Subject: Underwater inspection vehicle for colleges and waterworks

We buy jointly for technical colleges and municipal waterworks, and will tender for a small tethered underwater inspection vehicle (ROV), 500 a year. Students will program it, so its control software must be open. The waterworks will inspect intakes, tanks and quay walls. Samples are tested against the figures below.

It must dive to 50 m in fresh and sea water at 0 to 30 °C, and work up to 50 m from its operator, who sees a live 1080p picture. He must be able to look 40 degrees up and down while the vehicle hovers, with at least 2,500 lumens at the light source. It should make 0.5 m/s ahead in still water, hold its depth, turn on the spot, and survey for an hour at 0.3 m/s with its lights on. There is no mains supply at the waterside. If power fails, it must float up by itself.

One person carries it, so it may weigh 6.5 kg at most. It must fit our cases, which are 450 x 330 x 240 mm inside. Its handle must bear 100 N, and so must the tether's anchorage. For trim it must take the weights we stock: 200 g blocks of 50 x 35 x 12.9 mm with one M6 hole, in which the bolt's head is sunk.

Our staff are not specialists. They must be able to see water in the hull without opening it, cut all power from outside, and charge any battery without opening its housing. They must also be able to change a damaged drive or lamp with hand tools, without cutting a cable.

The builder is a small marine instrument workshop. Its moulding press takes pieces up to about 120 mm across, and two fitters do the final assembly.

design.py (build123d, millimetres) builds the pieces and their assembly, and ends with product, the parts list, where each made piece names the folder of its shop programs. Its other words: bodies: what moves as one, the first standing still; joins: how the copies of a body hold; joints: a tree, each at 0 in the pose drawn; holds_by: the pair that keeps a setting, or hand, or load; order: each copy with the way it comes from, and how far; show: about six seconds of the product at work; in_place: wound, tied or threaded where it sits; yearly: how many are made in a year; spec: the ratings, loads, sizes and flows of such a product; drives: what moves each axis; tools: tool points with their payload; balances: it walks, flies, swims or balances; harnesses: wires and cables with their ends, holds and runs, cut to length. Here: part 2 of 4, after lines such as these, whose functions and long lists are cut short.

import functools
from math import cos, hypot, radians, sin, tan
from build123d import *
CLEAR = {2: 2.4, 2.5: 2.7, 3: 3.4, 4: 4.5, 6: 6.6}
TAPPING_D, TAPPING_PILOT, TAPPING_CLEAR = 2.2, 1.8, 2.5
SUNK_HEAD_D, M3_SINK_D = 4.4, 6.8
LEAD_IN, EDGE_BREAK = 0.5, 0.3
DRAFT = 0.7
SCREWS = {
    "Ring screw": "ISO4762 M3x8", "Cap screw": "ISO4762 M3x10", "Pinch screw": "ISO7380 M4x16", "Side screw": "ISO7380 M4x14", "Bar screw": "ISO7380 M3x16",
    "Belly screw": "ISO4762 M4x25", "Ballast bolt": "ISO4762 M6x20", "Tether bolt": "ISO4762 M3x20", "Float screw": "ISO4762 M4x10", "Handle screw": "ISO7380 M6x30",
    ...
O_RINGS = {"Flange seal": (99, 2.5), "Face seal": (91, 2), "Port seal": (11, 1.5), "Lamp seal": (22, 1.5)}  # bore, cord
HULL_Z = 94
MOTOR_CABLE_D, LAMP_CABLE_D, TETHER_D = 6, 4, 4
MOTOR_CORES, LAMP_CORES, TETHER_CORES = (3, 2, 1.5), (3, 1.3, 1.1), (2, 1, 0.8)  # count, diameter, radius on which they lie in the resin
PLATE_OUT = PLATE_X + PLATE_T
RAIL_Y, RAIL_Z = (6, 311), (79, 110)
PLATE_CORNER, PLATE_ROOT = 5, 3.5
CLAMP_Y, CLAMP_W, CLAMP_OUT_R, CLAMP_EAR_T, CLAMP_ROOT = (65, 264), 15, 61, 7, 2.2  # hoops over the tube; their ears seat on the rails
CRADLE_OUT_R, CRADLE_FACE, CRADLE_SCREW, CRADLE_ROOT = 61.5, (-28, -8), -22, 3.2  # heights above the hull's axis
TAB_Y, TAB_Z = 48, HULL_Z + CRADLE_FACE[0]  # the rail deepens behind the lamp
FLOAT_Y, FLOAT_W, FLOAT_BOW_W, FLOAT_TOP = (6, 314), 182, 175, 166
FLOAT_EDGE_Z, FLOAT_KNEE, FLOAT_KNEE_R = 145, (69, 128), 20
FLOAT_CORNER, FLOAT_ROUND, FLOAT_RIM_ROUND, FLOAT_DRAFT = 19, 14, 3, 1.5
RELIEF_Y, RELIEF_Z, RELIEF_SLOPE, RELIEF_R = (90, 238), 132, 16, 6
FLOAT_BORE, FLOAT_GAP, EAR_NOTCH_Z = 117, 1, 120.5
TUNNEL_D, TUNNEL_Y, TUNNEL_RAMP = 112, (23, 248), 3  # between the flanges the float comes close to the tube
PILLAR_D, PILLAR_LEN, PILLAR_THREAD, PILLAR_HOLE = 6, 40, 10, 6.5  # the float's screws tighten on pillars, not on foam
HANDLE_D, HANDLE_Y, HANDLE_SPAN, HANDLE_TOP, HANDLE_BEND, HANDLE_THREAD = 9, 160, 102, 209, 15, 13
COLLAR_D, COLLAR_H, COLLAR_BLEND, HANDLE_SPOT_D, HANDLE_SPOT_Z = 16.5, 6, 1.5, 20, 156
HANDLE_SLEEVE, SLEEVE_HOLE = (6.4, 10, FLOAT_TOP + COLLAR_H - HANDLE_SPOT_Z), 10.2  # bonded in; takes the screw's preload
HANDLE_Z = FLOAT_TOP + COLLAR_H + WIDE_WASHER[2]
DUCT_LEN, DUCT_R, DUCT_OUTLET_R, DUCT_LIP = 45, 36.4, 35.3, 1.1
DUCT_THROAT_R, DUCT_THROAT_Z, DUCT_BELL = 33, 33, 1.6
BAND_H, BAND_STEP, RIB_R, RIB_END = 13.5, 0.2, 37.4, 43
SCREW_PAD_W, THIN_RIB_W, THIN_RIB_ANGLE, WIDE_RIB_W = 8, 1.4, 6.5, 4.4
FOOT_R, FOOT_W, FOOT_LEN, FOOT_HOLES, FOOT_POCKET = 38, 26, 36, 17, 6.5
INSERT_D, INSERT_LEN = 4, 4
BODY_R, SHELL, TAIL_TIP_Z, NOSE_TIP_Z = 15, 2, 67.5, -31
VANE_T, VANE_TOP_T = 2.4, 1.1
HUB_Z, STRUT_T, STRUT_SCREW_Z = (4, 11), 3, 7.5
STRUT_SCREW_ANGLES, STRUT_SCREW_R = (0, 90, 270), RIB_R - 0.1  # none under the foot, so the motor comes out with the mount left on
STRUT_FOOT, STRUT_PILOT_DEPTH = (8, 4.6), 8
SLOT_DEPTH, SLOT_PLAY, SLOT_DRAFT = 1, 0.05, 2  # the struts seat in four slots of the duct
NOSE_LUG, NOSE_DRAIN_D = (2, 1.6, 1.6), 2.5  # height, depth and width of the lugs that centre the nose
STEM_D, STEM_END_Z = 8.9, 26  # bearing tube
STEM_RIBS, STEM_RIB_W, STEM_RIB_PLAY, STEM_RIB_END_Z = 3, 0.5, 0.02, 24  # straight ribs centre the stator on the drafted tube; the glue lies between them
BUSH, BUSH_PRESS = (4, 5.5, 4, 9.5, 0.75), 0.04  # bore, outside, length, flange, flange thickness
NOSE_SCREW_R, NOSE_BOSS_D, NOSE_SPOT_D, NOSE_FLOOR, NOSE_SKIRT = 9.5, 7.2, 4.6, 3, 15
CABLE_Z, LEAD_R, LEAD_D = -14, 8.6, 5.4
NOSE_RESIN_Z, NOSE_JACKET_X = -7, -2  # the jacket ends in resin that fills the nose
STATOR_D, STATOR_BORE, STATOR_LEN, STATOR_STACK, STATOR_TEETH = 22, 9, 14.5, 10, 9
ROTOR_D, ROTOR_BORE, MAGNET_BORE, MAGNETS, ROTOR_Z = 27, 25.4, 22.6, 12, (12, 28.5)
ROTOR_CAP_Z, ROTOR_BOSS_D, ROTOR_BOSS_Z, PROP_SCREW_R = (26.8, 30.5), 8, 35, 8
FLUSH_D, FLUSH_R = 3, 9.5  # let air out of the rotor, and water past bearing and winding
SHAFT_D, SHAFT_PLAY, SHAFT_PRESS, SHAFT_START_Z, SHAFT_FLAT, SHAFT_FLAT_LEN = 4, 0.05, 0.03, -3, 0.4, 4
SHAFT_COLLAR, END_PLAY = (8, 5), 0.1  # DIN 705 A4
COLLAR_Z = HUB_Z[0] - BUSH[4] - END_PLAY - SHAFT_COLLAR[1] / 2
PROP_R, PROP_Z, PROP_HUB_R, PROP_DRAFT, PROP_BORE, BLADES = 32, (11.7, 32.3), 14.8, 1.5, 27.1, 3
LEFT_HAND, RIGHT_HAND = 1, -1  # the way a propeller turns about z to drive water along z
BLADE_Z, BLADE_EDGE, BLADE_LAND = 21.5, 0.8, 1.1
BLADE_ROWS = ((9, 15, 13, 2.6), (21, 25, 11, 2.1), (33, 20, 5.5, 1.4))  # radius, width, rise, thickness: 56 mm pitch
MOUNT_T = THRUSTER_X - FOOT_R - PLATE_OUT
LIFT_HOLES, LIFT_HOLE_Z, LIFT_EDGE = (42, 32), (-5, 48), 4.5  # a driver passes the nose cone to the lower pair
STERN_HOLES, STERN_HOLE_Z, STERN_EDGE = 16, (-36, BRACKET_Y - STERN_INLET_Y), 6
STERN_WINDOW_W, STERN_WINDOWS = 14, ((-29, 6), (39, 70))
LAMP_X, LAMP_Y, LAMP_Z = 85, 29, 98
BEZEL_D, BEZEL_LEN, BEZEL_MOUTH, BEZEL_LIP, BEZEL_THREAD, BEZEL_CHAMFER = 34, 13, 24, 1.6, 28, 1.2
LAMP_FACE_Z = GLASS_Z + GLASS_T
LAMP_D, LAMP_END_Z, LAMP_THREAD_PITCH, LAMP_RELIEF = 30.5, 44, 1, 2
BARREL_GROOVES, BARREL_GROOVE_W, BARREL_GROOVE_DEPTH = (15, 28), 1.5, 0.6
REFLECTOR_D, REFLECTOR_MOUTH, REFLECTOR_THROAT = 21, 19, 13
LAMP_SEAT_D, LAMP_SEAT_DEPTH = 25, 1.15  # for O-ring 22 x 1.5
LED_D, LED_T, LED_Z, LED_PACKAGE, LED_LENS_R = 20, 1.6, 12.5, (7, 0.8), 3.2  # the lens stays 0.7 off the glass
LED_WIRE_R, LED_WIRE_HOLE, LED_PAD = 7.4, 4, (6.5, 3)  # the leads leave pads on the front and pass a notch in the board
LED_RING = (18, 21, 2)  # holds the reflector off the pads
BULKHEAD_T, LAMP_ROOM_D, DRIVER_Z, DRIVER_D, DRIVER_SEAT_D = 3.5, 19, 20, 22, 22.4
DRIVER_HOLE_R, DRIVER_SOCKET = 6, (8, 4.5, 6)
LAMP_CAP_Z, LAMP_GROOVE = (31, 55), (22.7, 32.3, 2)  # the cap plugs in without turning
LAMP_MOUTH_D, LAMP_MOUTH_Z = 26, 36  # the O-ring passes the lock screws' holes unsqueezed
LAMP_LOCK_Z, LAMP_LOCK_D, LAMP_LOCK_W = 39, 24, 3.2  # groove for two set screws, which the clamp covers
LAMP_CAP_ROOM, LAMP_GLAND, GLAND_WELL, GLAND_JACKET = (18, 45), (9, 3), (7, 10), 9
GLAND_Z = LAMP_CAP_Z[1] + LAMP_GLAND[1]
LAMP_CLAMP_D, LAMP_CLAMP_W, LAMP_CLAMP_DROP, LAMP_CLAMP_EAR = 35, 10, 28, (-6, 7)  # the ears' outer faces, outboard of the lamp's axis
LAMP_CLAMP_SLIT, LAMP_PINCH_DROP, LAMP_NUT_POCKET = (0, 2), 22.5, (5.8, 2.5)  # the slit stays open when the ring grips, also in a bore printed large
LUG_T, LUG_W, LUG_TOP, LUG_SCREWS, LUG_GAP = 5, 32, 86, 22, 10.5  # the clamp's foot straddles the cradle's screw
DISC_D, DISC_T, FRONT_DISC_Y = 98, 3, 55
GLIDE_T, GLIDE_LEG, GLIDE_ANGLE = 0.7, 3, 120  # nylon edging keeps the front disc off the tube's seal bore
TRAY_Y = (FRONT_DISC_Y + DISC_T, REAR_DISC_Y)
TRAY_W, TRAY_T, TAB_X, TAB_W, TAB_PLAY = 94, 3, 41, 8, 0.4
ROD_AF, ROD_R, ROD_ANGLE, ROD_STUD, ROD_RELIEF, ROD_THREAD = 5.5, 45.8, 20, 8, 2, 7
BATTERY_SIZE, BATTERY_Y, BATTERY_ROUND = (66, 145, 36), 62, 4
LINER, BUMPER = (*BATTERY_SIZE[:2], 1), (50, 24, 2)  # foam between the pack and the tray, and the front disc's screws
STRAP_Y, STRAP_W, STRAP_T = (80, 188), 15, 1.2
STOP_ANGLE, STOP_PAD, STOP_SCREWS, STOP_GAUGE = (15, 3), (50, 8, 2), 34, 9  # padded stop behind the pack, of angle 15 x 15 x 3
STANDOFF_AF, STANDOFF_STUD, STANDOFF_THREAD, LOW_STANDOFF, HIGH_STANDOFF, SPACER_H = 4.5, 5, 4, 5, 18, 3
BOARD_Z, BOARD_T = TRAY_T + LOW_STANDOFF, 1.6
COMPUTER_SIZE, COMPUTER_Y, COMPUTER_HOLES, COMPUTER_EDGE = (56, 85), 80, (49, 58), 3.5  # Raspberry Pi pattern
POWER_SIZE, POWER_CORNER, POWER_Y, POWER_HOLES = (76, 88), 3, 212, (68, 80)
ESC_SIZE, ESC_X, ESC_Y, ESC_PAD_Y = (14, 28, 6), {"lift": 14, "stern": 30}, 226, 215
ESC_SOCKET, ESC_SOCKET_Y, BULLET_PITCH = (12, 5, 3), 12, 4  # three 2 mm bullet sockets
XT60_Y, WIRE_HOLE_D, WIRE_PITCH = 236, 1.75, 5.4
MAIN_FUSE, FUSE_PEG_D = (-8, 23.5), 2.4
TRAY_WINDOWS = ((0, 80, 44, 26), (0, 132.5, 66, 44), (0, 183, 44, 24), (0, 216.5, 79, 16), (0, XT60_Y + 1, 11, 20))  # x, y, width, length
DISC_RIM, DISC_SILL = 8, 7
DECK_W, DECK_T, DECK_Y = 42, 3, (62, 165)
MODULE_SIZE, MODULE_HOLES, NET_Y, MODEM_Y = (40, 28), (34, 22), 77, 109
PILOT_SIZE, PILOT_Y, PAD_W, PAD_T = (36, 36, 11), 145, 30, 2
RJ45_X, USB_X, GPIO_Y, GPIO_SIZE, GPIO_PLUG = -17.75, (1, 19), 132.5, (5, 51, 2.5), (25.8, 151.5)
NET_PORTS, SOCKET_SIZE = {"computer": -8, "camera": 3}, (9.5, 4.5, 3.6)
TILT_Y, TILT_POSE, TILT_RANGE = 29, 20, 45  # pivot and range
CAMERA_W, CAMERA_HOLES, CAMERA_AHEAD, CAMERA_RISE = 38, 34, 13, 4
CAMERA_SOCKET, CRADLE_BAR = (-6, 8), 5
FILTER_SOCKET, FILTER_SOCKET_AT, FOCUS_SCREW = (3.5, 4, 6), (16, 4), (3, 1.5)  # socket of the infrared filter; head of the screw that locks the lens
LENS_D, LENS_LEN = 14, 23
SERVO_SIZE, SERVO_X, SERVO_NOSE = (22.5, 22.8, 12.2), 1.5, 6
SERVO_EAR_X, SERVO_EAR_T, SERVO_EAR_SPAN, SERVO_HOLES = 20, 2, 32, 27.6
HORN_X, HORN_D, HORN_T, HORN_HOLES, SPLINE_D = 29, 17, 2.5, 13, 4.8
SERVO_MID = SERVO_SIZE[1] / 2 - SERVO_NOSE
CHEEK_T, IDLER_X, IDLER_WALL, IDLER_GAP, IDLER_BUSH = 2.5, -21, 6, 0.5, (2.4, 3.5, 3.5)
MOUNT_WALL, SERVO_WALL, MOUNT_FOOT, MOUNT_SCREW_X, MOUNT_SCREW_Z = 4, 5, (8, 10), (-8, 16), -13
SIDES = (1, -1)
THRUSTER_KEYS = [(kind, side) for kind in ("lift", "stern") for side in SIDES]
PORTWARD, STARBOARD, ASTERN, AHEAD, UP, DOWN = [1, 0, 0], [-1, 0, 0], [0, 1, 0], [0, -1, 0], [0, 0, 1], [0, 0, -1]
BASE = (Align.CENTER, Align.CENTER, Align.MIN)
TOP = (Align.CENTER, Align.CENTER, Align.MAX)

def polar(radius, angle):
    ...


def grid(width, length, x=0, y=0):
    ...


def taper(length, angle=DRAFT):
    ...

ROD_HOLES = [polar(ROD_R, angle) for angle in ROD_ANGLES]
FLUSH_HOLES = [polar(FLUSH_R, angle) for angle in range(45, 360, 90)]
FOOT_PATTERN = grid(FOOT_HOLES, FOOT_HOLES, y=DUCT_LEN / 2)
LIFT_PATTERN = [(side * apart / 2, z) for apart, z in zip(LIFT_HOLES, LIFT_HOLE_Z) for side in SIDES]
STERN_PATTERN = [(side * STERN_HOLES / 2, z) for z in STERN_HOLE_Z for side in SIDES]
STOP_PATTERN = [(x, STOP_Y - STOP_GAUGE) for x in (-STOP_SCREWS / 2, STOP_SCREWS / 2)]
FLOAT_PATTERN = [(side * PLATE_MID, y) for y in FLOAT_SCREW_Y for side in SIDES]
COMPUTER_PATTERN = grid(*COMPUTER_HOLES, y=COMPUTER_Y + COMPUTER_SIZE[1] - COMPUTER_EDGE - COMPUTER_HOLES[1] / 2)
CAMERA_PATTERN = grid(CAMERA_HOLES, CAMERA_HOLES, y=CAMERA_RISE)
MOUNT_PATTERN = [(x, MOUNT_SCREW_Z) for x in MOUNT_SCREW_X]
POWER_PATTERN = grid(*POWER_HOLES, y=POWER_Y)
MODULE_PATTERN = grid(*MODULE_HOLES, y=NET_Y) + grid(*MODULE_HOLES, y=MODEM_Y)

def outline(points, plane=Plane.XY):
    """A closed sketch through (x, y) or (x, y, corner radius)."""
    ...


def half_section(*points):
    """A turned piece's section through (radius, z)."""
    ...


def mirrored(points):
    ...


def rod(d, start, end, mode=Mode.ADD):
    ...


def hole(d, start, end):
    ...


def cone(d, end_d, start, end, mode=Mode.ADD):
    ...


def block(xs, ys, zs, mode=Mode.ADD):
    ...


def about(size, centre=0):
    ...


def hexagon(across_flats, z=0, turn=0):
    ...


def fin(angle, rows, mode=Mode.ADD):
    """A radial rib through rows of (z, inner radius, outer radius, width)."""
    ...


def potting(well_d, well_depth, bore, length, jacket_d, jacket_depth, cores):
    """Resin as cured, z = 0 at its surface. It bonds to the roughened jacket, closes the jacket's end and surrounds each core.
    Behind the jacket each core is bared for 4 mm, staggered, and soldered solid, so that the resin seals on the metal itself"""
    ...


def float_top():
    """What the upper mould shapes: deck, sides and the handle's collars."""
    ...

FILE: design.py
@functools.cache
def float_underside(margin=20):
    """All that lies above the lower mould: cheeks, hull tunnel, clamp pockets and the relief amidships."""
    wide, high, long = FLOAT_W / 2 + margin, HANDLE_Z + margin, FLOAT_Y[1] - FLOAT_Y[0] + 2 * margin
    bow, (r0, r1), foot = Plane.XZ.offset(margin - FLOAT_Y[0]), RELIEF_Y, RAIL_Z[1]
    rise = (FLOAT_EDGE_Z - FLOAT_KNEE[1]) / (FLOAT_W / 2 - FLOAT_KNEE[0])
    with BuildPart() as pocket:
        with BuildSketch(Plane.XZ):
            with Locations((0, HULL_Z)):
                Circle(CLAMP_OUT_R + FLOAT_GAP)
                Rectangle(2 * wide, 2 * (EAR_NOTCH_Z - HULL_Z))
        extrude(amount=CLAMP_W, both=True)
        half, mouth = CLAMP_W / 2 + FLOAT_GAP, PLATE_ROOT - FLOAT_GAP
        extrude(outline(mirrored([(half + 2 * mouth, foot - mouth), (half, foot + mouth), (half - taper(FLOAT_TOP - foot, 1), FLOAT_TOP)]), Plane.YZ), wide, both=True, mode=Mode.INTERSECT)
    with BuildPart() as under:
        extrude(outline(mirrored([(PLATE_OUT, foot, 2), (*FLOAT_KNEE, FLOAT_KNEE_R), (wide, FLOAT_EDGE_Z + rise * margin), (wide, high)]), bow), -long)
        tunnel = [(FLOAT_BORE, FLOAT_Y[0] - margin), (FLOAT_BORE, TUNNEL_Y[0]), (TUNNEL_D, TUNNEL_Y[0] + TUNNEL_RAMP), (TUNNEL_D, TUNNEL_Y[1] - TUNNEL_RAMP), (FLOAT_BORE, TUNNEL_Y[1]), (FLOAT_BORE, FLOAT_Y[1] + margin)]
        revolve(outline([(tunnel[0][1], HULL_Z), *[(y, HULL_Z - d / 2) for d, y in tunnel], (tunnel[-1][1], HULL_Z)], Plane.YZ), Axis((0, 0, HULL_Z), ASTERN), mode=Mode.SUBTRACT)
        extrude(outline([(r0 - RELIEF_R, foot - 1), (r0, foot - 1, RELIEF_R), (r0 + RELIEF_SLOPE, RELIEF_Z, RELIEF_R), (r1 - RELIEF_SLOPE, RELIEF_Z, RELIEF_R),
                         (r1, foot - 1, RELIEF_R), (r1 + RELIEF_R, foot - 1), (r1 + RELIEF_R, HULL_Z), (r0 - RELIEF_R, HULL_Z)], Plane.YZ), wide, both=True, mode=Mode.SUBTRACT)
        with Locations(*[(0, y, 0) for y in CLAMP_Y]):
            add(pocket.part, mode=Mode.SUBTRACT)
        for y in about(HANDLE_SPAN, HANDLE_Y):
            cone(HANDLE_SPOT_D, HANDLE_SPOT_D + 2 * taper(HANDLE_SPOT_Z - foot, FLOAT_DRAFT), (0, y, HANDLE_SPOT_Z), (0, y, foot), Mode.SUBTRACT)
    return under.part


@functools.cache
def float_moulding():
    skins = [half.shells()[0] for half in (float_top(), float_underside())]
    with BuildPart() as moulding:
        add(float_top())
        add(float_underside(), mode=Mode.INTERSECT)
        fillet([edge for edge in moulding.edges() if all(skin.distance_to(edge @ 0.5) < 0.001 for skin in skins)], FLOAT_RIM_ROUND)
    return moulding.part


def make_float():
    with BuildPart() as buoy:
        add(float_moulding())
        for x, y in FLOAT_PATTERN:
            hole(PILLAR_HOLE, (x, y, HULL_Z), (x, y, FLOAT_TOP))
        for y in about(HANDLE_SPAN, HANDLE_Y):
            hole(SLEEVE_HOLE, (0, y, HULL_Z), (0, y, HANDLE_Z))
    return buoy.part


def make_float_pillar():
    """Stays screwed into its cross dowel when the float comes off"""
    with BuildPart() as pillar:
        rod(PILLAR_D, (0, 0, 0), (0, 0, PILLAR_LEN))
        chamfer(pillar.edges().group_by(Axis.Z)[-1], EDGE_BREAK)
        rod(4, (0, 0, 0), (0, 0, -PILLAR_THREAD))
        hole(4, (0, 0, PILLAR_LEN), (0, 0, PILLAR_LEN - PILLAR_THREAD - 1))
        for side in SIDES:  # spanner flats
            block((side * (PILLAR_D - 1) / 2, side * PILLAR_D), about(PILLAR_D), about(PILLAR_D, PILLAR_LEN / 2), Mode.SUBTRACT)
    return pillar.part


def make_handle():
    half, high = HANDLE_SPAN / 2, HANDLE_TOP - HANDLE_D / 2 - HANDLE_Z
    with BuildPart() as handle:
        with BuildLine(Plane.YZ):
            FilletPolyline((-half, 0), (-half, high), (half, high), (half, 0), radius=HANDLE_BEND)
        with BuildSketch():
            with Locations((0, -half)):
                Circle(HANDLE_D / 2)
        sweep()
        for y in (-half, half):
            hole(6, (0, y, 0), (0, y, HANDLE_THREAD))
    return handle.part


# ================================================================ thruster
def duct_bore(z):
    return DUCT_THROAT_R + taper(DUCT_THROAT_Z - z)


def strut_end(z, play=0):
    """Outer radius and width of a strut's foot behind its parting line; with play, of its slot."""
    return duct_bore(z) + SLOT_DEPTH + play, STRUT_FOOT[1] + 2 * (play - taper(z - HUB_Z[0] - STRUT_T / 2, SLOT_DRAFT))


def ogive(radius, z, tip_z):
    """Half section of a pointed cone that leaves its base with a little draft."""
    with BuildSketch(Plane.XZ) as sketch:
        with BuildLine():
            Polyline((0, tip_z), (0, z), (radius, z))
            Bezier((radius, z), (0.98 * radius, z + 0.65 * (tip_z - z)), (0, tip_z))
        make_face()
    return sketch.sketch


def bullet(radius, z, tip_z):
    """Half section of a round nose with a drafted skirt."""
    shoulder = (radius - taper(NOSE_SKIRT), z - NOSE_SKIRT)
    with BuildSketch(Plane.XZ) as sketch:
        with BuildLine():
            Polyline((0, tip_z), (0, z), (radius, z), shoulder)
            Bezier(shoulder, (0.98 * shoulder[0], (shoulder[1] + tip_z) / 2), (radius / 2, tip_z), (0, tip_z))
        make_face()
    return sketch.sketch


@functools.cache
def duct_shell():
    """Duct, vanes and tail cone as the two mould halves shape them."""
    band, inner = DUCT_R - taper(BAND_H), DUCT_OUTLET_R - DUCT_LIP / 2
    with BuildPart() as duct:
        revolve(half_section((0, 0), (DUCT_R, 0), (band, BAND_H), (band - BAND_STEP, BAND_H), (DUCT_OUTLET_R, DUCT_LEN), (0, DUCT_LEN)), Axis.Z)
        for angle in range(45, 360, 90):
            fin(angle, [(0, inner, RIB_R, WIDE_RIB_W), (BAND_H, inner, RIB_R - 0.2, WIDE_RIB_W - 0.4), (RIB_END, inner, DUCT_OUTLET_R - 0.1, WIDE_RIB_W - 1.2)])
        for angle in STRUT_SCREW_ANGLES:
            fin(angle, [(0, inner, RIB_R, SCREW_PAD_W), (BAND_H + 0.5, inner, RIB_R - 0.2, SCREW_PAD_W - 0.4)])
            for side in SIDES:
                fin(angle + side * THIN_RIB_ANGLE, [(0, inner, RIB_R + 0.5, THIN_RIB_W + 0.5), (BAND_H + 1, inner, RIB_R + 0.3, THIN_RIB_W + 0.15), (RIB_END, inner, DUCT_OUTLET_R - 0.1, THIN_RIB_W - 0.5)])
        fin(180, [(0, DUCT_THROAT_R - 1, FOOT_R, FOOT_W), (FOOT_LEN, DUCT_THROAT_R - 1, FOOT_R, FOOT_W - 2 * taper(FOOT_LEN))])
        revolve(half_section((0, -1), (DUCT_R - 1, -1), (DUCT_R - 1, 0), (duct_bore(0), 0, DUCT_BELL), (DUCT_THROAT_R, DUCT_THROAT_Z),
                             (DUCT_OUTLET_R - DUCT_LIP, DUCT_LEN), (0, DUCT_LEN)), Axis.Z, mode=Mode.SUBTRACT)
        for angle in range(0, 360, 90):
            fin(angle, [(z, PROP_R, *strut_end(z, SLOT_PLAY)) for z in (0, HUB_Z[1])], Mode.SUBTRACT)
        revolve(ogive(BODY_R, DUCT_THROAT_Z, TAIL_TIP_Z), Axis.Z)
        for angle in range(45, 360, 90):
            fin(angle, [(DUCT_THROAT_Z, BODY_R / 2, inner, VANE_T), (DUCT_LEN - 0.5, BODY_R / 2, inner, VANE_TOP_T)])
        revolve(ogive(BODY_R - SHELL, DUCT_THROAT_Z, TAIL_TIP_Z - 1.5 * SHELL), Axis.Z, mode=Mode.SUBTRACT)
    return duct.part


@functools.cache
def foot_cores():
    """Seats of the four inserts and the pockets between them, which a slide draws"""
    with BuildPart() as cores:
        for y, z in FOOT_PATTERN:
            rod(INSERT_D, (-FOOT_R, y, z), (INSERT_LEN + 0.2 - FOOT_R, y, z))
        for y, z in grid(FOOT_HOLES - 3, FOOT_HOLES, y=(DUCT_LEN - FOOT_HOLES) / 2):
            block((-FOOT_R, SHELL - FOOT_R), about(FOOT_POCKET, y), about(FOOT_POCKET, z))
    return cores.part


def make_duct():
    with BuildPart() as duct:
        add(duct_shell())
        add(foot_cores(), mode=Mode.SUBTRACT)
        for angle in STRUT_SCREW_ANGLES:
            hole(TAPPING_CLEAR, (*polar(PROP_R, angle), STRUT_SCREW_Z), (*polar(RIB_R, angle), STRUT_SCREW_Z))
            cone(SUNK_HEAD_D + 0.2, 0.2, (*polar(RIB_R, angle), STRUT_SCREW_Z), (*polar(RIB_R - SUNK_HEAD_D / 2, angle), STRUT_SCREW_Z), Mode.SUBTRACT)
    return duct.part


def stem_rib():
    """Its crest is part of the cylinder that the stator fits, and ends in a lead-in."""
    root, crest = STEM_D / 2 - LEAD_IN, (STATOR_BORE - STEM_RIB_PLAY) / 2
    with BuildPart() as rib:
        revolve(half_section((0, HUB_Z[1]), (crest, HUB_Z[1]), (crest, STEM_RIB_END_Z), (root, STEM_END_Z), (0, STEM_END_Z)), Axis.Z)
        fin(0, [(z, root, STEM_D, STEM_RIB_W + 2 * taper(STEM_END_Z - z)) for z in (HUB_Z[1], STEM_END_Z)], Mode.INTERSECT)
    return rib.part


@functools.cache
def motor_base_shell():
    (front, back), (foot_len, foot_w) = HUB_Z, STRUT_FOOT
    part_z, web = front + STRUT_T / 2, back - SHELL
    with BuildPart() as base:
        for angle in range(0, 360, 90):
            fin(angle, [(front, BODY_R - 1, PROP_R, STRUT_T / 3), (front + 0.5, BODY_R - 1, PROP_R, 0.8 * STRUT_T), (part_z, BODY_R - 1, PROP_R, STRUT_T), (back - 0.5, BODY_R - 1, PROP_R, STRUT_T / 2)])
            foot = DUCT_THROAT_R - foot_len
            fin(angle, [(front, foot + 1, strut_end(back)[0], foot_w - 1), (part_z, foot, *strut_end(part_z)), (back, foot + 1, *strut_end(back))])
        stem = STEM_D / 2
        revolve(half_section((0, front), (stem + 0.3, front), (stem + 0.4, web, SHELL / 4), (BODY_R - SHELL - 0.1, web, SHELL / 4), (BODY_R - SHELL, front), (BODY_R, front), (BODY_R, part_z),
                             (BODY_R - 0.1, back), (stem, back), (stem - taper(STEM_END_Z - back, 0.55), STEM_END_Z), (0, STEM_END_Z)), Axis.Z)
        with PolarLocations(0, STEM_RIBS, 180):
            add(stem_rib())
        for angle in (90, 270):
            fin(angle, [(front, stem - 1, BODY_R - 1, foot_w), (web, stem - 1, BODY_R - 1, foot_w + 0.2)])
            hole(TAPPING_PILOT, (*polar(NOSE_SCREW_R, angle), front), (*polar(NOSE_SCREW_R, angle), back))
        (high, deep, wide), seat = NOSE_LUG, BODY_R - SHELL - SLOT_PLAY
        for angle in range(45, 360, 90):
            fin(angle, [(front - high, seat - deep + 0.1, seat - EDGE_BREAK, wide - 0.2), (front, seat - deep, seat, wide)])
            fin(angle, [(front, seat - deep, BODY_R - 1, wide), (web, seat - deep - 0.1, BODY_R - 1, wide + 0.2)])
        hole(MOTOR_CABLE_D + 0.3, (LEAD_R, 0, web), (LEAD_R, 0, back))  # the stator's cable is threaded through
    return base.part


def make_motor_base():
    with BuildPart() as base:
        add(motor_base_shell())
        hole(BUSH[1], (0, 0, 0), (0, 0, STEM_END_Z))
        for angle in range(0, 360, 90):
            hole(TAPPING_PILOT, (*polar(DUCT_R, angle), STRUT_SCREW_Z), (*polar(duct_bore(STRUT_SCREW_Z) - STRUT_PILOT_DEPTH, angle), STRUT_SCREW_Z))
    return base.part


@functools.cache
def nose_outside():
    with BuildPart() as nose:
        revolve(bullet(BODY_R, HUB_Z[0], NOSE_TIP_Z), Axis.Z)
        for y in about(2 * NOSE_SCREW_R):
            floor = HUB_Z[0] - NOSE_FLOOR
            cone(NOSE_SPOT_D, NOSE_SPOT_D + 2 * taper(floor - NOSE_TIP_Z), (0, y, floor), (0, y, NOSE_TIP_Z), Mode.SUBTRACT)
            hole(TAPPING_CLEAR, (0, y, floor), (0, y, HUB_Z[0]))
    return nose.part


@functools.cache
def nose_room():
    """The hollow round shaft collar and motor leads, less the two screw bosses"""
    with BuildPart() as room:
        revolve(bullet(BODY_R - SHELL, HUB_Z[0], NOSE_TIP_Z + SHELL), Axis.Z)
        with BuildSketch(Plane.XY.offset(HUB_Z[0])):
            with Locations(*[(0, side * (NOSE_SCREW_R + BODY_R / 2)) for side in SIDES]):
                SlotCenterToCenter(BODY_R, NOSE_BOSS_D, rotation=90)
        extrude(amount=NOSE_TIP_Z - HUB_Z[0], taper=-DRAFT, mode=Mode.SUBTRACT)
    return room.part


def make_nose_cone():
    with BuildPart() as nose:
        add(nose_outside())
        add(nose_room(), mode=Mode.SUBTRACT)
        hole(MOTOR_CABLE_D + 0.2, (-BODY_R - 1, 0, CABLE_Z), (0, 0, CABLE_Z))
        hole(NOSE_DRAIN_D, (-BODY_R - 1, 0, COLLAR_Z), (0, 0, COLLAR_Z))  # floods the front bearing, and lets a key reach the collar
    return nose.part


def make_nose_potting():
    """Resin as cured round the jacket's end and the three etched cores, which turn toward the stator"""
    count, core_d, core_r = MOTOR_CORES
    with BuildPart() as resin:
        add(nose_room())
        split(bisect_by=Plane.XY.offset(NOSE_RESIN_Z), keep=Keep.BOTTOM)
        hole(MOTOR_CABLE_D, (-BODY_R, 0, CABLE_Z), (NOSE_JACKET_X, 0, CABLE_Z))
        with BuildSketch(Plane.YZ.offset(NOSE_JACKET_X)):
            with Locations((0, CABLE_Z)):
                with PolarLocations(core_r, count, 90):
                    Circle(core_d / 2)
        revolve(axis=Axis((NOSE_JACKET_X, 0, NOSE_RESIN_Z), AHEAD), revolution_arc=100, mode=Mode.SUBTRACT)
    return resin.part


def blade_section(hand, radius, width, rise, thickness):
    lead, trail, e = Vector(hand * width / 2, BLADE_Z - rise / 2), Vector(-hand * width / 2, BLADE_Z + rise / 2), Vector(0, BLADE_EDGE / 2)
    with BuildSketch(Plane.YZ.offset(radius)) as sketch:
        with BuildLine():
            Bezier(lead + e, (0, BLADE_Z + thickness - BLADE_EDGE / 2), trail + e)
            Line(trail + e, trail - e)
            Bezier(trail - e, (0, BLADE_Z - thickness + BLADE_EDGE / 2), lead - e)
            Line(lead - e, lead + e)
        make_face()
    return sketch.sketch


def blade_shadow(hand):
    """The room between a blade's middle surface and the hub's rim."""
    sections = []
    for radius, width, rise, _ in BLADE_ROWS:
        lead, climb, floor = hand * BLADE_LAND * width / 2, BLADE_LAND * rise / 2, PROP_Z[0] - 1
        sections.append(outline([(lead, BLADE_Z - climb), (-lead, BLADE_Z + climb), (-lead - hand, floor), (lead + hand, floor)], Plane.YZ.offset(radius)))
    with BuildPart() as shadow:
        loft(sections)
    return shadow.part


def propeller_room():
    top = ROTOR_CAP_Z[1]
    return half_section((0, PROP_Z[0]), (PROP_BORE / 2 + taper(top - PROP_Z[0]), PROP_Z[0]), (PROP_BORE / 2, top, 0.4), (0, top))


def propeller(hand):
    low, high = PROP_Z
    slope = taper(high - low, PROP_DRAFT)
    rim = PROP_HUB_R + slope
    with BuildPart() as blade:
        loft([blade_section(hand, *row) for row in BLADE_ROWS])
        Cylinder(PROP_R, 2 * high, rotation=(0, 0, 180), mode=Mode.INTERSECT)
    with BuildPart() as root:  # under a blade the hub's draft runs the other way
        with Locations((0, 0, low)):
            Cone(rim + 0.1, rim + 0.1 + slope, high - low, rotation=(0, 0, 180), align=BASE)
        add(blade_shadow(hand), mode=Mode.INTERSECT)
    with BuildPart() as prop:
        with Locations((0, 0, low)):
            Cone(rim, PROP_HUB_R, high - low, rotation=(0, 0, 180), align=BASE)
        with PolarLocations(0, BLADES):
            add(root.part)
            add(blade.part)
        revolve(propeller_room(), Axis.Z, mode=Mode.SUBTRACT)
        hole(ROTOR_BOSS_D + 0.1, (0, 0, low), (0, 0, high))
        for y in about(2 * PROP_SCREW_R):
            hole(CLEAR[2.5], (0, y, low), (0, y, high))
        for x, y in FLUSH_HOLES:
            hole(FLUSH_D, (x, y, low), (x, y, high))
    return prop.part


def make_right_propeller():
    return propeller(RIGHT_HAND)


def make_left_propeller():
    return propeller(LEFT_HAND)


def make_rotor_cap():
    (low, high), spigot, boss = ROTOR_CAP_Z, ROTOR_BORE / 2 - 0.03, ROTOR_BOSS_D / 2
    with BuildPart() as cap:
        revolve(half_section((SHAFT_D / 2, low), (spigot - EDGE_BREAK, low), (spigot, low + EDGE_BREAK), (spigot, ROTOR_Z[1]), (ROTOR_D / 2, ROTOR_Z[1]), (ROTOR_D / 2, high - EDGE_BREAK),
                             (ROTOR_D / 2 - EDGE_BREAK, high), (boss, high), (boss, ROTOR_BOSS_Z - LEAD_IN), (boss - LEAD_IN, ROTOR_BOSS_Z), (SHAFT_D / 2, ROTOR_BOSS_Z)), Axis.Z)
        for y in about(2 * PROP_SCREW_R):
            hole(2.5, (0, y, low), (0, y, high))
        for x, y in FLUSH_HOLES:
            hole(FLUSH_D, (x, y, low), (x, y, high))
    return cap.part


def make_rotor_shaft():  # the seat in the rotor cap is knurled
    journal, seat = (SHAFT_D - SHAFT_PLAY) / 2, (SHAFT_D + SHAFT_PRESS) / 2
    with BuildPart() as shaft:
        revolve(half_section((0, SHAFT_START_Z), (journal - EDGE_BREAK, SHAFT_START_Z), (journal, SHAFT_START_Z + EDGE_BREAK), (journal, ROTOR_CAP_Z[0]), (seat, ROTOR_CAP_Z[0] + EDGE_BREAK),
                             (seat, ROTOR_BOSS_Z - LEAD_IN), (seat - EDGE_BREAK, ROTOR_BOSS_Z), (0, ROTOR_BOSS_Z)), Axis.Z)
        block((SHAFT_D / 2 - SHAFT_FLAT, SHAFT_D), about(SHAFT_D), about(SHAFT_FLAT_LEN, COLLAR_Z), Mode.SUBTRACT)
    return shaft.part


def make_stator():
    """Nine wound teeth, with the potted lead-out that passes through the base"""
    low = HUB_Z[1]
    with BuildPart() as stator:
        rod(STATOR_BORE + 3, (0, 0, low), (0, 0, low + STATOR_LEN))
        with Locations((0, 0, low + STATOR_LEN / 2)):
            with PolarLocations(STATOR_D / 2 - 3.5, STATOR_TEETH):
                Box(4.5, 4.2, STATOR_LEN - 1)
            with PolarLocations(STATOR_D / 2 - 0.5, STATOR_TEETH):
                Box(2, 5.8, STATOR_STACK)
            Cylinder(STATOR_D / 2, STATOR_LEN, mode=Mode.INTERSECT)
        rod(LEAD_D, (LEAD_R, 0, HUB_Z[0]), (LEAD_R, 0, low + 0.8))
        Hole(STATOR_BORE / 2)
    return stator.part


def make_magnet_ring():
    middle = HUB_Z[1] + STATOR_LEN / 2
    with BuildPart() as ring:
        rod(ROTOR_D, (0, 0, ROTOR_Z[0]), (0, 0, ROTOR_Z[1]))
        Hole(ROTOR_BORE / 2)
        with Locations((0, 0, middle)):
            with PolarLocations((MAGNET_BORE + ROTOR_BORE) / 4 + 0.1, MAGNETS):
                Box((ROTOR_BORE - MAGNET_BORE) / 2 + 0.2, 4.6, STATOR_STACK)
    return ring.part


def make_bush():
    bore, outside, length, flange, flange_t = BUSH
    with BuildPart() as bush:
        Cylinder(flange / 2, flange_t, align=BASE)
        Cylinder((outside + BUSH_PRESS) / 2, length - flange_t, align=TOP)
        chamfer(bush.edges().group_by(Axis.Z)[0], EDGE_BREAK)
        Hole(bore / 2)
    return bush.part


def make_shaft_collar():
    with BuildPart() as collar:
        Cylinder(SHAFT_COLLAR[0] / 2, SHAFT_COLLAR[1])
        Hole(SHAFT_D / 2)
        hole(2.5, (0, 0, 0), (SHAFT_COLLAR[0], 0, 0))
    return collar.part


def mount_sketch(pattern, edge, windows=()):
    with BuildSketch() as sketch:
        add(outline(mirrored(pattern[::2])))
        offset(amount=edge)
        with Locations(*pattern):
            Circle(CLEAR[3] / 2, mode=Mode.SUBTRACT)
        for low, high in windows:
            with Locations((0, (low + high) / 2)):
                RectangleRounded(STERN_WINDOW_W, high - low, PLATE_CORNER, mode=Mode.SUBTRACT)
    return sketch.sketch


def thruster_mount(sketch):
    """The foot's screws are sunk in the face that lies on the side plate."""
    with BuildPart() as mount:
        extrude(sketch, MOUNT_T)
        with Locations(*[(x, y, MOUNT_T) for x, y in FOOT_PATTERN]):
            CounterSinkHole(CLEAR[3] / 2, M3_SINK_D / 2, counter_sink_angle=90)
    return mount.part


def make_lift_mount():
    return thruster_mount(mount_sketch(LIFT_PATTERN, LIFT_EDGE))


def make_stern_mount():
    return thruster_mount(mount_sketch(STERN_PATTERN, STERN_EDGE, STERN_WINDOWS))


# ================================================================ lamp
def make_lamp_bezel():
    """The thread's core runs on past its relief, and centres the glass."""
    r, mouth, thread, core = BEZEL_D / 2, BEZEL_MOUTH / 2, BEZEL_THREAD / 2, (BEZEL_THREAD - LAMP_THREAD_PITCH) / 2
    with BuildPart() as bezel:
        revolve(half_section((mouth, LEAD_IN), (mouth + LEAD_IN, 0), (r - BEZEL_CHAMFER, 0), (r, BEZEL_CHAMFER), (r, BEZEL_LEN - BEZEL_CHAMFER), (r - BEZEL_CHAMFER, BEZEL_LEN),
                             (thread, BEZEL_LEN), (thread, LAMP_FACE_Z - LAMP_RELIEF), (core, LAMP_FACE_Z - LAMP_RELIEF), (core, BEZEL_LIP), (mouth, BEZEL_LIP)), Axis.Z)
    return bezel.part


def make_lamp_body():
    r, thread, seat, root = LAMP_D / 2, BEZEL_THREAD / 2, LAMP_SEAT_D / 2, BEZEL_THREAD / 2 - 0.7
    well, room, bore, mouth = REFLECTOR_D / 2 + 0.05, LAMP_ROOM_D / 2, DRIVER_SEAT_D / 2, LAMP_MOUTH_D / 2
    floor = r - BARREL_GROOVE_DEPTH
    grooves = [p for z in BARREL_GROOVES for p in ((r, z), (floor, z), (floor, z + BARREL_GROOVE_W), (r, z + BARREL_GROOVE_W))]
    with BuildPart() as body:
        revolve(half_section((0, LAMP_FACE_Z), (thread - LEAD_IN, LAMP_FACE_Z), (thread, LAMP_FACE_Z + LEAD_IN), (thread, BEZEL_LEN - LAMP_RELIEF), (root, BEZEL_LEN - LAMP_RELIEF),
                             (root, BEZEL_LEN), (r, BEZEL_LEN), *grooves, (r, LAMP_END_Z), (0, LAMP_END_Z)), Axis.Z)
        revolve(half_section((0, 0), (seat, 0), (seat, LAMP_FACE_Z + LAMP_SEAT_DEPTH), (well, LAMP_FACE_Z + LAMP_SEAT_DEPTH), (well, LED_Z), (0, LED_Z)), Axis.Z, mode=Mode.SUBTRACT)
        revolve(half_section((0, LED_Z + BULKHEAD_T), (room, LED_Z + BULKHEAD_T), (room, DRIVER_Z), (bore, DRIVER_Z), (bore, LAMP_CAP_Z[0] - 1), (seat, LAMP_CAP_Z[0] - 1),
                             (seat, LAMP_MOUTH_Z - 2 * LEAD_IN), (mouth, LAMP_MOUTH_Z), (mouth, LAMP_END_Z - LEAD_IN), (mouth + LEAD_IN, LAMP_END_Z), (0, LAMP_END_Z)), Axis.Z, mode=Mode.SUBTRACT)
        hole(LED_WIRE_HOLE, (0, LED_WIRE_R, LED_Z), (0, LED_WIRE_R, LED_Z + BULKHEAD_T))
        hole(3, (0, -r, LAMP_LOCK_Z), (0, r, LAMP_LOCK_Z))
    return body.part


def make_lamp_cap():
    (front, back), (root_d, groove, groove_w), r = LAMP_CAP_Z, LAMP_GROOVE, BEZEL_D / 2
    land, step, root, lock, gland = LAMP_SEAT_D / 2 - 0.05, LAMP_MOUTH_D / 2 - 0.05, root_d / 2, LAMP_LOCK_D / 2, LAMP_GLAND[0] / 2
    shoulder, (lock_front, lock_back) = LAMP_MOUTH_Z + 0.2, about(LAMP_LOCK_W, LAMP_LOCK_Z)
    with BuildPart() as cap:
        revolve(half_section((0, front), (land - LEAD_IN, front), (land, front + LEAD_IN), (land, groove), (root, groove), (root, groove + groove_w), (land, groove + groove_w),
                             (land, shoulder), (step, shoulder), (step, lock_front), (lock, lock_front), (lock, lock_back), (step, lock_back),
                             (step, LAMP_END_Z), (r - LEAD_IN, LAMP_END_Z), (r, LAMP_END_Z + LEAD_IN),
                             (r, back - BEZEL_CHAMFER), (r - BEZEL_CHAMFER, back), (gland, back), (gland, GLAND_Z), (0, GLAND_Z)), Axis.Z)
        hole(LAMP_CAP_ROOM[0], (0, 0, front), (0, 0, LAMP_CAP_ROOM[1]))
        hole(LAMP_CABLE_D + 0.2, (0, 0, front), (0, 0, GLAND_Z))
        hole(GLAND_WELL[0], (0, 0, GLAND_Z - GLAND_WELL[1]), (0, 0, GLAND_Z))
    return cap.part


def make_gland_potting():
    return potting(*GLAND_WELL, LAMP_CABLE_D + 0.2, GLAND_Z - LAMP_CAP_ROOM[1], LAMP_CABLE_D, GLAND_JACKET, LAMP_CORES)


def make_reflector():
    front, back = LAMP_FACE_Z, LED_Z - LED_T - LED_RING[2]
    with BuildPart() as reflector:
        revolve(half_section((REFLECTOR_MOUTH / 2, front), (REFLECTOR_D / 2, front), (REFLECTOR_D / 2, back), (REFLECTOR_THROAT / 2, back), (REFLECTOR_THROAT / 2, back - LEAD_IN)), Axis.Z)
    return reflector.part


def make_led():
    """7 mm emitter on a notched metal-core board; shines toward -z."""
    wide, high = LED_PACKAGE
    with BuildPart() as led:
        with BuildSketch():
            Circle(LED_D / 2)
            with Locations(*[(0, side * LED_D / 2) for side in SIDES]):
                SlotCenterToCenter(LED_D - 2 * LED_WIRE_R, LED_WIRE_HOLE, rotation=90, mode=Mode.SUBTRACT)
        extrude(amount=-LED_T)
        with Locations((0, 0, -LED_T)):
            Box(wide, wide, high, rotation=(0, 0, 45), align=TOP)
        with Locations((0, 0, -LED_T - high)):
            Sphere(LED_LENS_R, arc_size1=-90, arc_size2=0, align=TOP)
    return led.part


def make_lamp_driver():
    with BuildPart() as driver:
        Cylinder(DRIVER_D / 2, BOARD_T, align=BASE)
        block((4.5, 9.5), about(5), (BOARD_T, BOARD_T + 3))
        block((-9, -5), about(5), (BOARD_T, BOARD_T + 1.5))
        block(about(DRIVER_SOCKET[0]), about(DRIVER_SOCKET[1], -DRIVER_HOLE_R), (BOARD_T, BOARD_T + DRIVER_SOCKET[2]))
        hole(LED_WIRE_HOLE, (0, DRIVER_HOLE_R, 0), (0, DRIVER_HOLE_R, BOARD_T))
    return driver.part

def make_lamp_clamp():
    """The foot takes two screws into the side plate; a third draws the ears shut against a captive nut. x outboard, y up."""
    foot, r, (slit_at, slit_w), (inner, outer) = PLATE_OUT - LAMP_X, LAMP_CLAMP_D / 2, LAMP_CLAMP_SLIT, LAMP_CLAMP_EAR
    toe, screws, heel, top, shoulder = (z - LAMP_Z for z in (TAB_Z, HULL_Z + CRADLE_SCREW, RAIL_Z[0], LUG_TOP, RAIL_Z[1]))
    with BuildPart() as clamp:
        with BuildSketch():
            Circle(r)
            add(outline([polar(r - 0.05, 110), (foot, shoulder), (foot, heel), (inner, heel), (inner, -LAMP_CLAMP_DROP, 1), (outer, -LAMP_CLAMP_DROP, 1), (outer, 0), (0, 0)]))
            Circle(LAMP_D / 2, mode=Mode.SUBTRACT)
            with Locations((slit_at, 0)):
                Rectangle(slit_w, 2 * LAMP_CLAMP_DROP, align=(Align.MIN, Align.MAX), mode=Mode.SUBTRACT)
        extrude(amount=LAMP_CLAMP_W / 2, both=True)
        extrude(outline(mirrored([(LUG_GAP / 2, heel - 1, 2), (LUG_GAP / 2, toe), (LUG_W / 2, toe, 2), (LUG_W / 2, heel, 2), (LAMP_CLAMP_W / 2, top)]), Plane.ZY.offset(-foot)), -LUG_T)
        for z in about(LUG_SCREWS):
            hole(CLEAR[3], (foot, screws, z), (foot + LUG_T, screws, z))
        hole(CLEAR[3], (inner, -LAMP_PINCH_DROP, 0), (outer, -LAMP_PINCH_DROP, 0))
        extrude(LAMP_NUT * hexagon(LAMP_NUT_POCKET[0]), LAMP_NUT_POCKET[1], mode=Mode.SUBTRACT)
    return clamp.part


# ================================================================ electronics tray: z from the hull's axis
def tray_sketch():
    middle, length = sum(TRAY_Y) / 2, TRAY_Y[1] - TRAY_Y[0]
    with BuildSketch() as sketch:
        with Locations((0, middle)):
            Rectangle(TRAY_W, length)
            with Locations((-TAB_X, 0), (TAB_X, 0)):
                RectangleRounded(TAB_W, length + 2 * (DISC_T - TAB_PLAY), LEAD_IN)
        for x, y, width, long in TRAY_WINDOWS:
            with Locations((x, y)):
                RectangleRounded(width, long, TRAY_T, mode=Mode.SUBTRACT)
        with Locations(*[(side * (BATTERY_SIZE[0] + TRAY_T) / 2, y) for y in STRAP_Y for side in SIDES]):
            SlotCenterToCenter(STRAP_W, TRAY_T, rotation=90, mode=Mode.SUBTRACT)
    return sketch.sketch


def drilled_sheet(sketch, thickness, places=(), d=2.5):
    with BuildPart() as sheet:
        extrude(sketch, thickness)
        for x, y in places:
            hole(d, (x, y, 0), (x, y, thickness))
    return sheet.part


def make_tray():
    """Aluminium, to spread the speed controllers' heat"""
    with BuildPart() as tray:
        add(drilled_sheet(tray_sketch(), TRAY_T, COMPUTER_PATTERN + POWER_PATTERN))
        with Locations(*STOP_PATTERN):
            Hole(3 / 2)
    return tray.part


def make_pack_stop():
    """Angle along z: the leg along x lies on the tray, the other hangs through its window"""
    leg, wall = STOP_ANGLE
    with BuildPart() as stop:
        extrude(outline([(0, 0), (leg, 0), (leg, wall), (wall, wall), (wall, leg), (0, leg)]), STOP_PAD[0] / 2, both=True)
        with Locations(*[Plane((STOP_GAUGE, 0, z), z_dir=(0, -1, 0)) for z in about(STOP_SCREWS)]):
            CounterSinkHole(CLEAR[3] / 2, M3_SINK_D / 2, counter_sink_angle=90)
    return stop.part


def disc_sketch(front):
    """The front disc is open above the tray, the rear one all round but for two lugs."""
    with BuildSketch() as window:
        Circle(DISC_D / 2 - DISC_RIM)
        if front:
            with Locations((0, DISC_SILL)):
                Rectangle(DISC_D, DISC_D, align=(Align.CENTER, Align.MAX), mode=Mode.SUBTRACT)
        else:
            with Locations((-TAB_X, TRAY_T / 2), (TAB_X, TRAY_T / 2)):
                Rectangle(TAB_W + 2 * DISC_T, TRAY_T + 2 * DISC_T, mode=Mode.SUBTRACT)
        fillet(window.vertices(), 2)
    with BuildSketch() as sketch:
        Circle(DISC_D / 2)
        add(window.sketch, mode=Mode.SUBTRACT)
        with Locations((-TAB_X, TRAY_T / 2), (TAB_X, TRAY_T / 2)):
            Rectangle(TAB_W + TAB_PLAY, TRAY_T + TAB_PLAY, mode=Mode.SUBTRACT)
        with Locations(*ROD_HOLES):
            Circle(CLEAR[3] / 2, mode=Mode.SUBTRACT)
    return sketch.sketch


def make_front_disc():  # of steel, which levels the vehicle against the rear cap and its fittings
    return drilled_sheet(disc_sketch(True), DISC_T, MOUNT_PATTERN, TAPPING_CLEAR)


def make_glide_strip():
    with BuildPart() as strip:
        with BuildSketch(Plane.XZ.rotated((0, 0, 90 - GLIDE_ANGLE / 2))):
            with Locations((DISC_D / 2 - GLIDE_LEG, DISC_T / 2)):
                Rectangle(GLIDE_LEG + GLIDE_T, DISC_T + 2 * GLIDE_T, align=(Align.MIN, Align.CENTER))
                Rectangle(GLIDE_LEG, DISC_T, align=(Align.MIN, Align.CENTER), mode=Mode.SUBTRACT)
        revolve(axis=Axis.Z, revolution_arc=GLIDE_ANGLE)
    return strip.part


def make_rear_disc():
    return drilled_sheet(disc_sketch(False), DISC_T)


def deck_sketch():
    with BuildSketch() as sketch:
        with Locations((0, sum(DECK_Y) / 2)):
            RectangleRounded(DECK_W, DECK_Y[1] - DECK_Y[0], 2)
        with Locations(*[(0, y) for _, y in COMPUTER_PATTERN[::2]]):
            SlotCenterToCenter(COMPUTER_HOLES[0], 2 * COMPUTER_EDGE)
        with Locations(*COMPUTER_PATTERN):
            Circle(DECK_T / 2, mode=Mode.SUBTRACT)
    return sketch.sketch


def make_deck():
    return drilled_sheet(deck_sketch(), DECK_T, MODULE_PATTERN)


def make_tie_rod():
    """Hexagon for a spanner, tapped at the front; its stud passes the rear disc into the flange"""
    length, stud, neck = TRAY_Y[1] - TRAY_Y[0], 3 / 2, 1.15
    with BuildPart() as tie_rod:
        extrude(hexagon(ROD_AF), length)
        revolve(half_section((0, length), (neck, length), (neck, length + ROD_RELIEF), (stud, length + ROD_RELIEF), (stud, length + ROD_STUD - EDGE_BREAK),
                             (stud - EDGE_BREAK, length + ROD_STUD), (0, length + ROD_STUD)), Axis.Z)
        hole(3, (0, 0, 0), (0, 0, ROD_THREAD))
    return tie_rod.part


def make_power_board():
    with BuildSketch() as sketch:
        RectangleRounded(*POWER_SIZE, POWER_CORNER)
        with Locations(*[(side * ESC_X[kind], ESC_PAD_Y - POWER_Y) for kind, side in THRUSTER_KEYS]):
            with GridLocations(WIRE_PITCH, 0, 3, 1):
                Circle(WIRE_HOLE_D / 2, mode=Mode.SUBTRACT)
        with Locations(MAIN_FUSE):
            Circle(FUSE_PEG_D / 2, mode=Mode.SUBTRACT)
    return drilled_sheet(sketch.sketch, BOARD_T, grid(*POWER_HOLES), CLEAR[2.5])


def make_battery():
    with BuildPart() as battery:
        Box(*BATTERY_SIZE, align=(Align.CENTER, Align.MIN, Align.MAX))
        fillet(battery.edges().filter_by(Axis.Y), BATTERY_ROUND)
    return battery.part


def make_battery_strap():
    def loop(out):
        return outline(mirrored([(BATTERY_SIZE[0] / 2 + out, -LINER[2] - BATTERY_SIZE[2] - out, BATTERY_ROUND + out), (BATTERY_SIZE[0] / 2 + out, TRAY_T + out)]), Plane.XZ)

    with BuildPart() as strap:
        extrude(loop(STRAP_T), STRAP_W / 2, both=True)
        extrude(loop(0), STRAP_W, both=True, mode=Mode.SUBTRACT)
    return strap.part


def make_speed_controller():
    with BuildPart() as controller:
        Box(*ESC_SIZE, align=(Align.CENTER, Align.MIN, Align.MAX))
        fillet(controller.edges().filter_by(Axis.Y), 1)
        with Locations((0, ESC_SOCKET_Y, -ESC_SIZE[2])):
            Box(*ESC_SOCKET, align=TOP)
    return controller.part


def make_computer():
    """Ethernet and USB sockets forward, the 40-pin header to port"""
    front = COMPUTER_Y - 2
    with BuildPart() as computer:
        with BuildSketch():
            with Locations((0, COMPUTER_Y + COMPUTER_SIZE[1] / 2)):
                RectangleRounded(*COMPUTER_SIZE, 3)
            with Locations(*COMPUTER_PATTERN):
                Circle(CLEAR[2.5] / 2, mode=Mode.SUBTRACT)
        extrude(amount=BOARD_T)
        block(about(16, RJ45_X), (front, front + 21), (BOARD_T, BOARD_T + 13.5))
        for x in USB_X:
            block(about(14.5, x), (front, front + 17), (BOARD_T, BOARD_T + 16))
            for z in (4, 12):
                block(about(12.5, x), (front, front + 9), about(5, BOARD_T + z), Mode.SUBTRACT)
        block(about(GPIO_SIZE[0], COMPUTER_HOLES[0] / 2), about(GPIO_SIZE[1], GPIO_Y), (BOARD_T, BOARD_T + GPIO_SIZE[2]))
        block(about(14, 3), about(14, GPIO_Y), (BOARD_T, BOARD_T + 6))
        block((-COMPUTER_SIZE[0] / 2, -17), about(15, GPIO_Y), (BOARD_T, BOARD_T + 6.5))
    return computer.part


def network_module(front_ports):
    """A small board with a socket on each side"""
    (width, length), (wide, deep, high) = MODULE_SIZE, SOCKET_SIZE
    with BuildPart() as module:
        with BuildSketch():
            RectangleRounded(width, length, 2)
            with Locations(*grid(*MODULE_HOLES)):
                Circle(CLEAR[2.5] / 2, mode=Mode.SUBTRACT)
        extrude(amount=BOARD_T)
        for side in SIDES:
            block((side * width / 2, side * (width / 2 - deep)), about(wide), (BOARD_T, BOARD_T + high))
        for x in front_ports:
            block(about(wide, x), (-length / 2, deep - length / 2), (BOARD_T, BOARD_T + high))
        block(about(10, -6), about(10, 3), (BOARD_T, BOARD_T + 1.2))
        block(about(7, 7), about(13, 3), (BOARD_T, BOARD_T + 5))
    return module.part


def make_flight_controller():
    with BuildPart() as pilot:
        Box(*PILOT_SIZE, align=BASE)
        chamfer(pilot.edges().group_by(Axis.Z)[-1], 1.5)
    return pilot.part


def make_block(width, length, height):
    with BuildPart() as plain:
        Box(width, length, height, align=BASE)
    return plain.part


# ================================================================ camera tilt: origin on the pivot, looking along -y
def make_camera():
    face, back = -CAMERA_AHEAD, BOARD_T - CAMERA_AHEAD
    with BuildPart() as camera:
        block(about(CAMERA_W), (face, back), about(CAMERA_W, CAMERA_RISE))
        block(about(LENS_D + 3), (face - 7, face), about(LENS_D + 3, CAMERA_RISE))
        block(about(7), (face - 6, face), about(7, CAMERA_RISE + 12))
        rod(6, (-10, face, CAMERA_RISE + 14), (-10, face - 2, CAMERA_RISE + 14))
        block(about(SOCKET_SIZE[0], CAMERA_SOCKET[0]), (back, back + SOCKET_SIZE[1]), about(SOCKET_SIZE[2], CAMERA_SOCKET[1]))
        block(about(FILTER_SOCKET[0], FILTER_SOCKET_AT[0]), (face - FILTER_SOCKET[1], face), about(FILTER_SOCKET[2], CAMERA_RISE + FILTER_SOCKET_AT[1]))
        for d, start, end in ((LENS_D, 7, 13), (12, 13, 18), (LENS_D + 2, 18, LENS_LEN)):  # holder, M12 thread, barrel
            rod(d, (0, face - start, CAMERA_RISE), (0, face - end, CAMERA_RISE))
        rod(FOCUS_SCREW[0], (0, face - 10, CAMERA_RISE), (LENS_D / 2 + FOCUS_SCREW[1], face - 10, CAMERA_RISE))
        cone(LENS_D, 6, (0, face - LENS_LEN, CAMERA_RISE), (0, face - LENS_LEN + 1.5, CAMERA_RISE), Mode.SUBTRACT)
        for x, z in CAMERA_PATTERN:
            hole(TAPPING_CLEAR, (x, face, z), (x, back, z))
    return camera.part


def make_camera_cradle():
    """Two bars behind the camera, a cheek on the idler pin and an arm on the servo's horn"""
    front = BOARD_T - CAMERA_AHEAD
    back, (low, high), edge = front + CRADLE_BAR, about(CAMERA_HOLES, CAMERA_RISE), CRADLE_BAR / 2
    arm_x, r = HORN_X + HORN_T, HORN_D / 2
    with BuildPart() as cradle:
        for z in (low, high):
            block((IDLER_X, CAMERA_HOLES / 2 + edge), (front, back), about(CRADLE_BAR, z))
        block((CAMERA_HOLES / 2 - 2 * CRADLE_BAR, arm_x), (front, back), (high - CRADLE_BAR, high))
        extrude(outline([(front, low - edge), (back, low - edge), (CRADLE_BAR + 1, 0, CRADLE_BAR), (back, high + edge), (front, high + edge)], Plane.YZ.offset(IDLER_X)), CHEEK_T)
        extrude(outline([(front, high), (front, high - CRADLE_BAR), (-r, 0), (r - 1, CRADLE_BAR), (back, high)], Plane.YZ.offset(arm_x)), CHEEK_T)
        rod(HORN_D + 2, (arm_x, 0, 0), (arm_x + CHEEK_T, 0, 0))
        hole(IDLER_BUSH[1] + 0.4, (IDLER_X, 0, 0), (IDLER_X + CHEEK_T, 0, 0))
        for z in about(HORN_HOLES):
            hole(CLEAR[2], (arm_x, 0, z), (arm_x + CHEEK_T, 0, z))
        for x, z in CAMERA_PATTERN:
            hole(TAPPING_PILOT, (x, front, z), (x, back, z))
    return cradle.part


def make_servo_mount():
    back, (low, high), wall_x, idler_x = FRONT_DISC_Y - TILT_Y, about(MOUNT_FOOT[1], MOUNT_SCREW_Z), SERVO_EAR_X + SERVO_EAR_T, IDLER_X + CHEEK_T + IDLER_GAP
    nose, half = SERVO_MID - SERVO_EAR_SPAN / 2 - 0.5, SERVO_SIZE[2] / 2 + 0.2
    with BuildPart() as mount:
        block((idler_x, wall_x + SERVO_WALL), (back - MOUNT_FOOT[0], back), (low, high))
        extrude(outline([(nose, MOUNT_WALL, 2), (nose, -half - MOUNT_WALL, 5), (SERVO_MID, -half - MOUNT_WALL), (back - MOUNT_FOOT[0], low), (back, low), (back, MOUNT_WALL)], Plane.YZ.offset(wall_x)), SERVO_WALL)
        block((wall_x, wall_x + SERVO_WALL), about(SERVO_SIZE[1] + 0.4, SERVO_MID), (-half, half), Mode.SUBTRACT)
        extrude(outline([(-2, -3), (back - MOUNT_FOOT[0], low), (back, low), (back, high), (1.5, 3.5)], Plane.YZ.offset(idler_x)), IDLER_WALL)
        rod(2 * MOUNT_WALL, (idler_x, 0, 0), (idler_x + IDLER_WALL, 0, 0))
        hole(TAPPING_PILOT, (idler_x, 0, 0), (idler_x + IDLER_WALL, 0, 0))
        for y in about(SERVO_HOLES, SERVO_MID):
            hole(TAPPING_PILOT, (wall_x, y, 0), (wall_x + SERVO_WALL, y, 0))
        for x in MOUNT_SCREW_X:
            hole(TAPPING_PILOT, (x, back, MOUNT_SCREW_Z), (x, back - MOUNT_FOOT[0], MOUNT_SCREW_Z))
    return mount.part


def make_servo_case():
    high, long, wide = SERVO_SIZE
    with BuildPart() as case:
        block((SERVO_X, SERVO_X + high), about(long, SERVO_MID), about(wide))
        block((SERVO_EAR_X, SERVO_EAR_X + SERVO_EAR_T), about(SERVO_EAR_SPAN, SERVO_MID), about(wide - 2))
        rod(wide - 1, (SERVO_X + high, 0, 0), (HORN_X - 1, 0, 0))
        hole(SPLINE_D + 0.06, (SERVO_EAR_X, 0, 0), (HORN_X, 0, 0))
        for y in about(SERVO_HOLES, SERVO_MID):
            hole(TAPPING_CLEAR, (SERVO_EAR_X, y, 0), (SERVO_EAR_X + SERVO_EAR_T, y, 0))
    return case.part


def make_servo_horn():
    with BuildPart() as horn:
        rod(SPLINE_D, (SERVO_EAR_X, 0, 0), (HORN_X, 0, 0))
        rod(HORN_D, (HORN_X, 0, 0), (HORN_X + HORN_T, 0, 0))
        for z in about(HORN_HOLES):
            hole(2, (HORN_X, 0, z), (HORN_X + HORN_T, 0, z))
    return horn.part


# ================================================================ standard parts
HEADS = {  # diameter, height, hexagon key (none: cross recess)
    "ISO4762": {3: (5.5, 3, 2.5), 4: (7, 4, 3), 6: (10, 6, 5)}, "ISO7380": {2.5: (4.7, 1.4, 1.5), 3: (5.7, 1.65, 2), 4: (7.6, 2.2, 2.5), 6: (10.5, 3.3, 4)},
    "ISO7045": {2: (4, 1.6, None), 2.5: (5, 2.1, None)}, "TAPPING": {2.2: (4.2, 1.8, None)},
    "ISO10642": {3: (6.7, 0, 2)}, "ISO7050": {2.2: (SUNK_HEAD_D, 0, None)}, "ISO4026": {2.5: (2.5, 0, 1.3), 3: (3, 0, 1.5)}}
NUTS = {"ISO10511 M3": (3, 5.5, 2.4, 4), "ISO7040 M6": (6, 10, 5.2, 7), "ISO4035 M10": (10, 16, 5, 5)}  # thread, across flats, hexagon, overall


def make_screw(piece):
    standard, size = SCREWS[piece].split()[:2]
    d, length = map(float, size.lstrip("MST").split("x"))
    head_d, high, key = HEADS[standard][d]
    r, head = d / 2, head_d / 2
    tip = [(0, -length), (0.2, -length), (r, 0.8 * d - length)] if d == TAPPING_D else [(0, -length), (0.77 * r, -length), (r, 0.12 * d - length)]
    if not high:
        top = [(r, r - head), (head, 0)] if head > r else [(r, 0)]
    elif standard == "ISO4762":
        top = [(r, 0), (head, 0), (head, 0.9 * high), (0.9 * head, high)]
    elif standard == "ISO7380":
        top = [(r, 0), (head, 0), (head, 0.15 * high), (0.65 * head, high, high)]
    else:
        top = [(r, 0), (head, 0), (head, high, 0.55 * high)]
    with BuildPart() as screw:
        revolve(half_section(*tip, *top, (0, high)), Axis.Z)
        if key:
            extrude(hexagon(key, high), -0.6 * key, mode=Mode.SUBTRACT)
        else:
            with Locations((0, 0, high)):
                for turn in (0, 90):
                    Box(d, d / 4, d / 2.5, rotation=(0, 0, turn), align=TOP, mode=Mode.SUBTRACT)
    return screw.part


def make_nut(standard):
    d, across_flats, high, overall = NUTS[standard]
    with BuildPart() as nut:
        extrude(hexagon(across_flats), high)
        Cylinder(0.45 * across_flats, overall, align=BASE)
        Hole(d / 2)
    return nut.part


def make_sleeve(bore, outside, length):
    """Washers, spacers, inserts and, without a bore, the lamp's glass."""
    with BuildPart() as sleeve:
        rod(outside, (0, 0, 0), (0, 0, length))
        if bore:
            Hole(bore / 2)
    return sleeve.part


def make_o_ring(piece):
    bore, cord = O_RINGS[piece]
    with BuildPart() as ring:
        Torus((bore + cord) / 2, cord / 2)
    return ring.part


def make_standoff(length, stud):
    with BuildPart() as standoff:
        extrude(hexagon(STANDOFF_AF), length)
        rod(2.5, (0, 0, 0), (0, 0, -stud))
        hole(2.5, (0, 0, length), (0, 0, length - STANDOFF_THREAD))
    return standoff.part
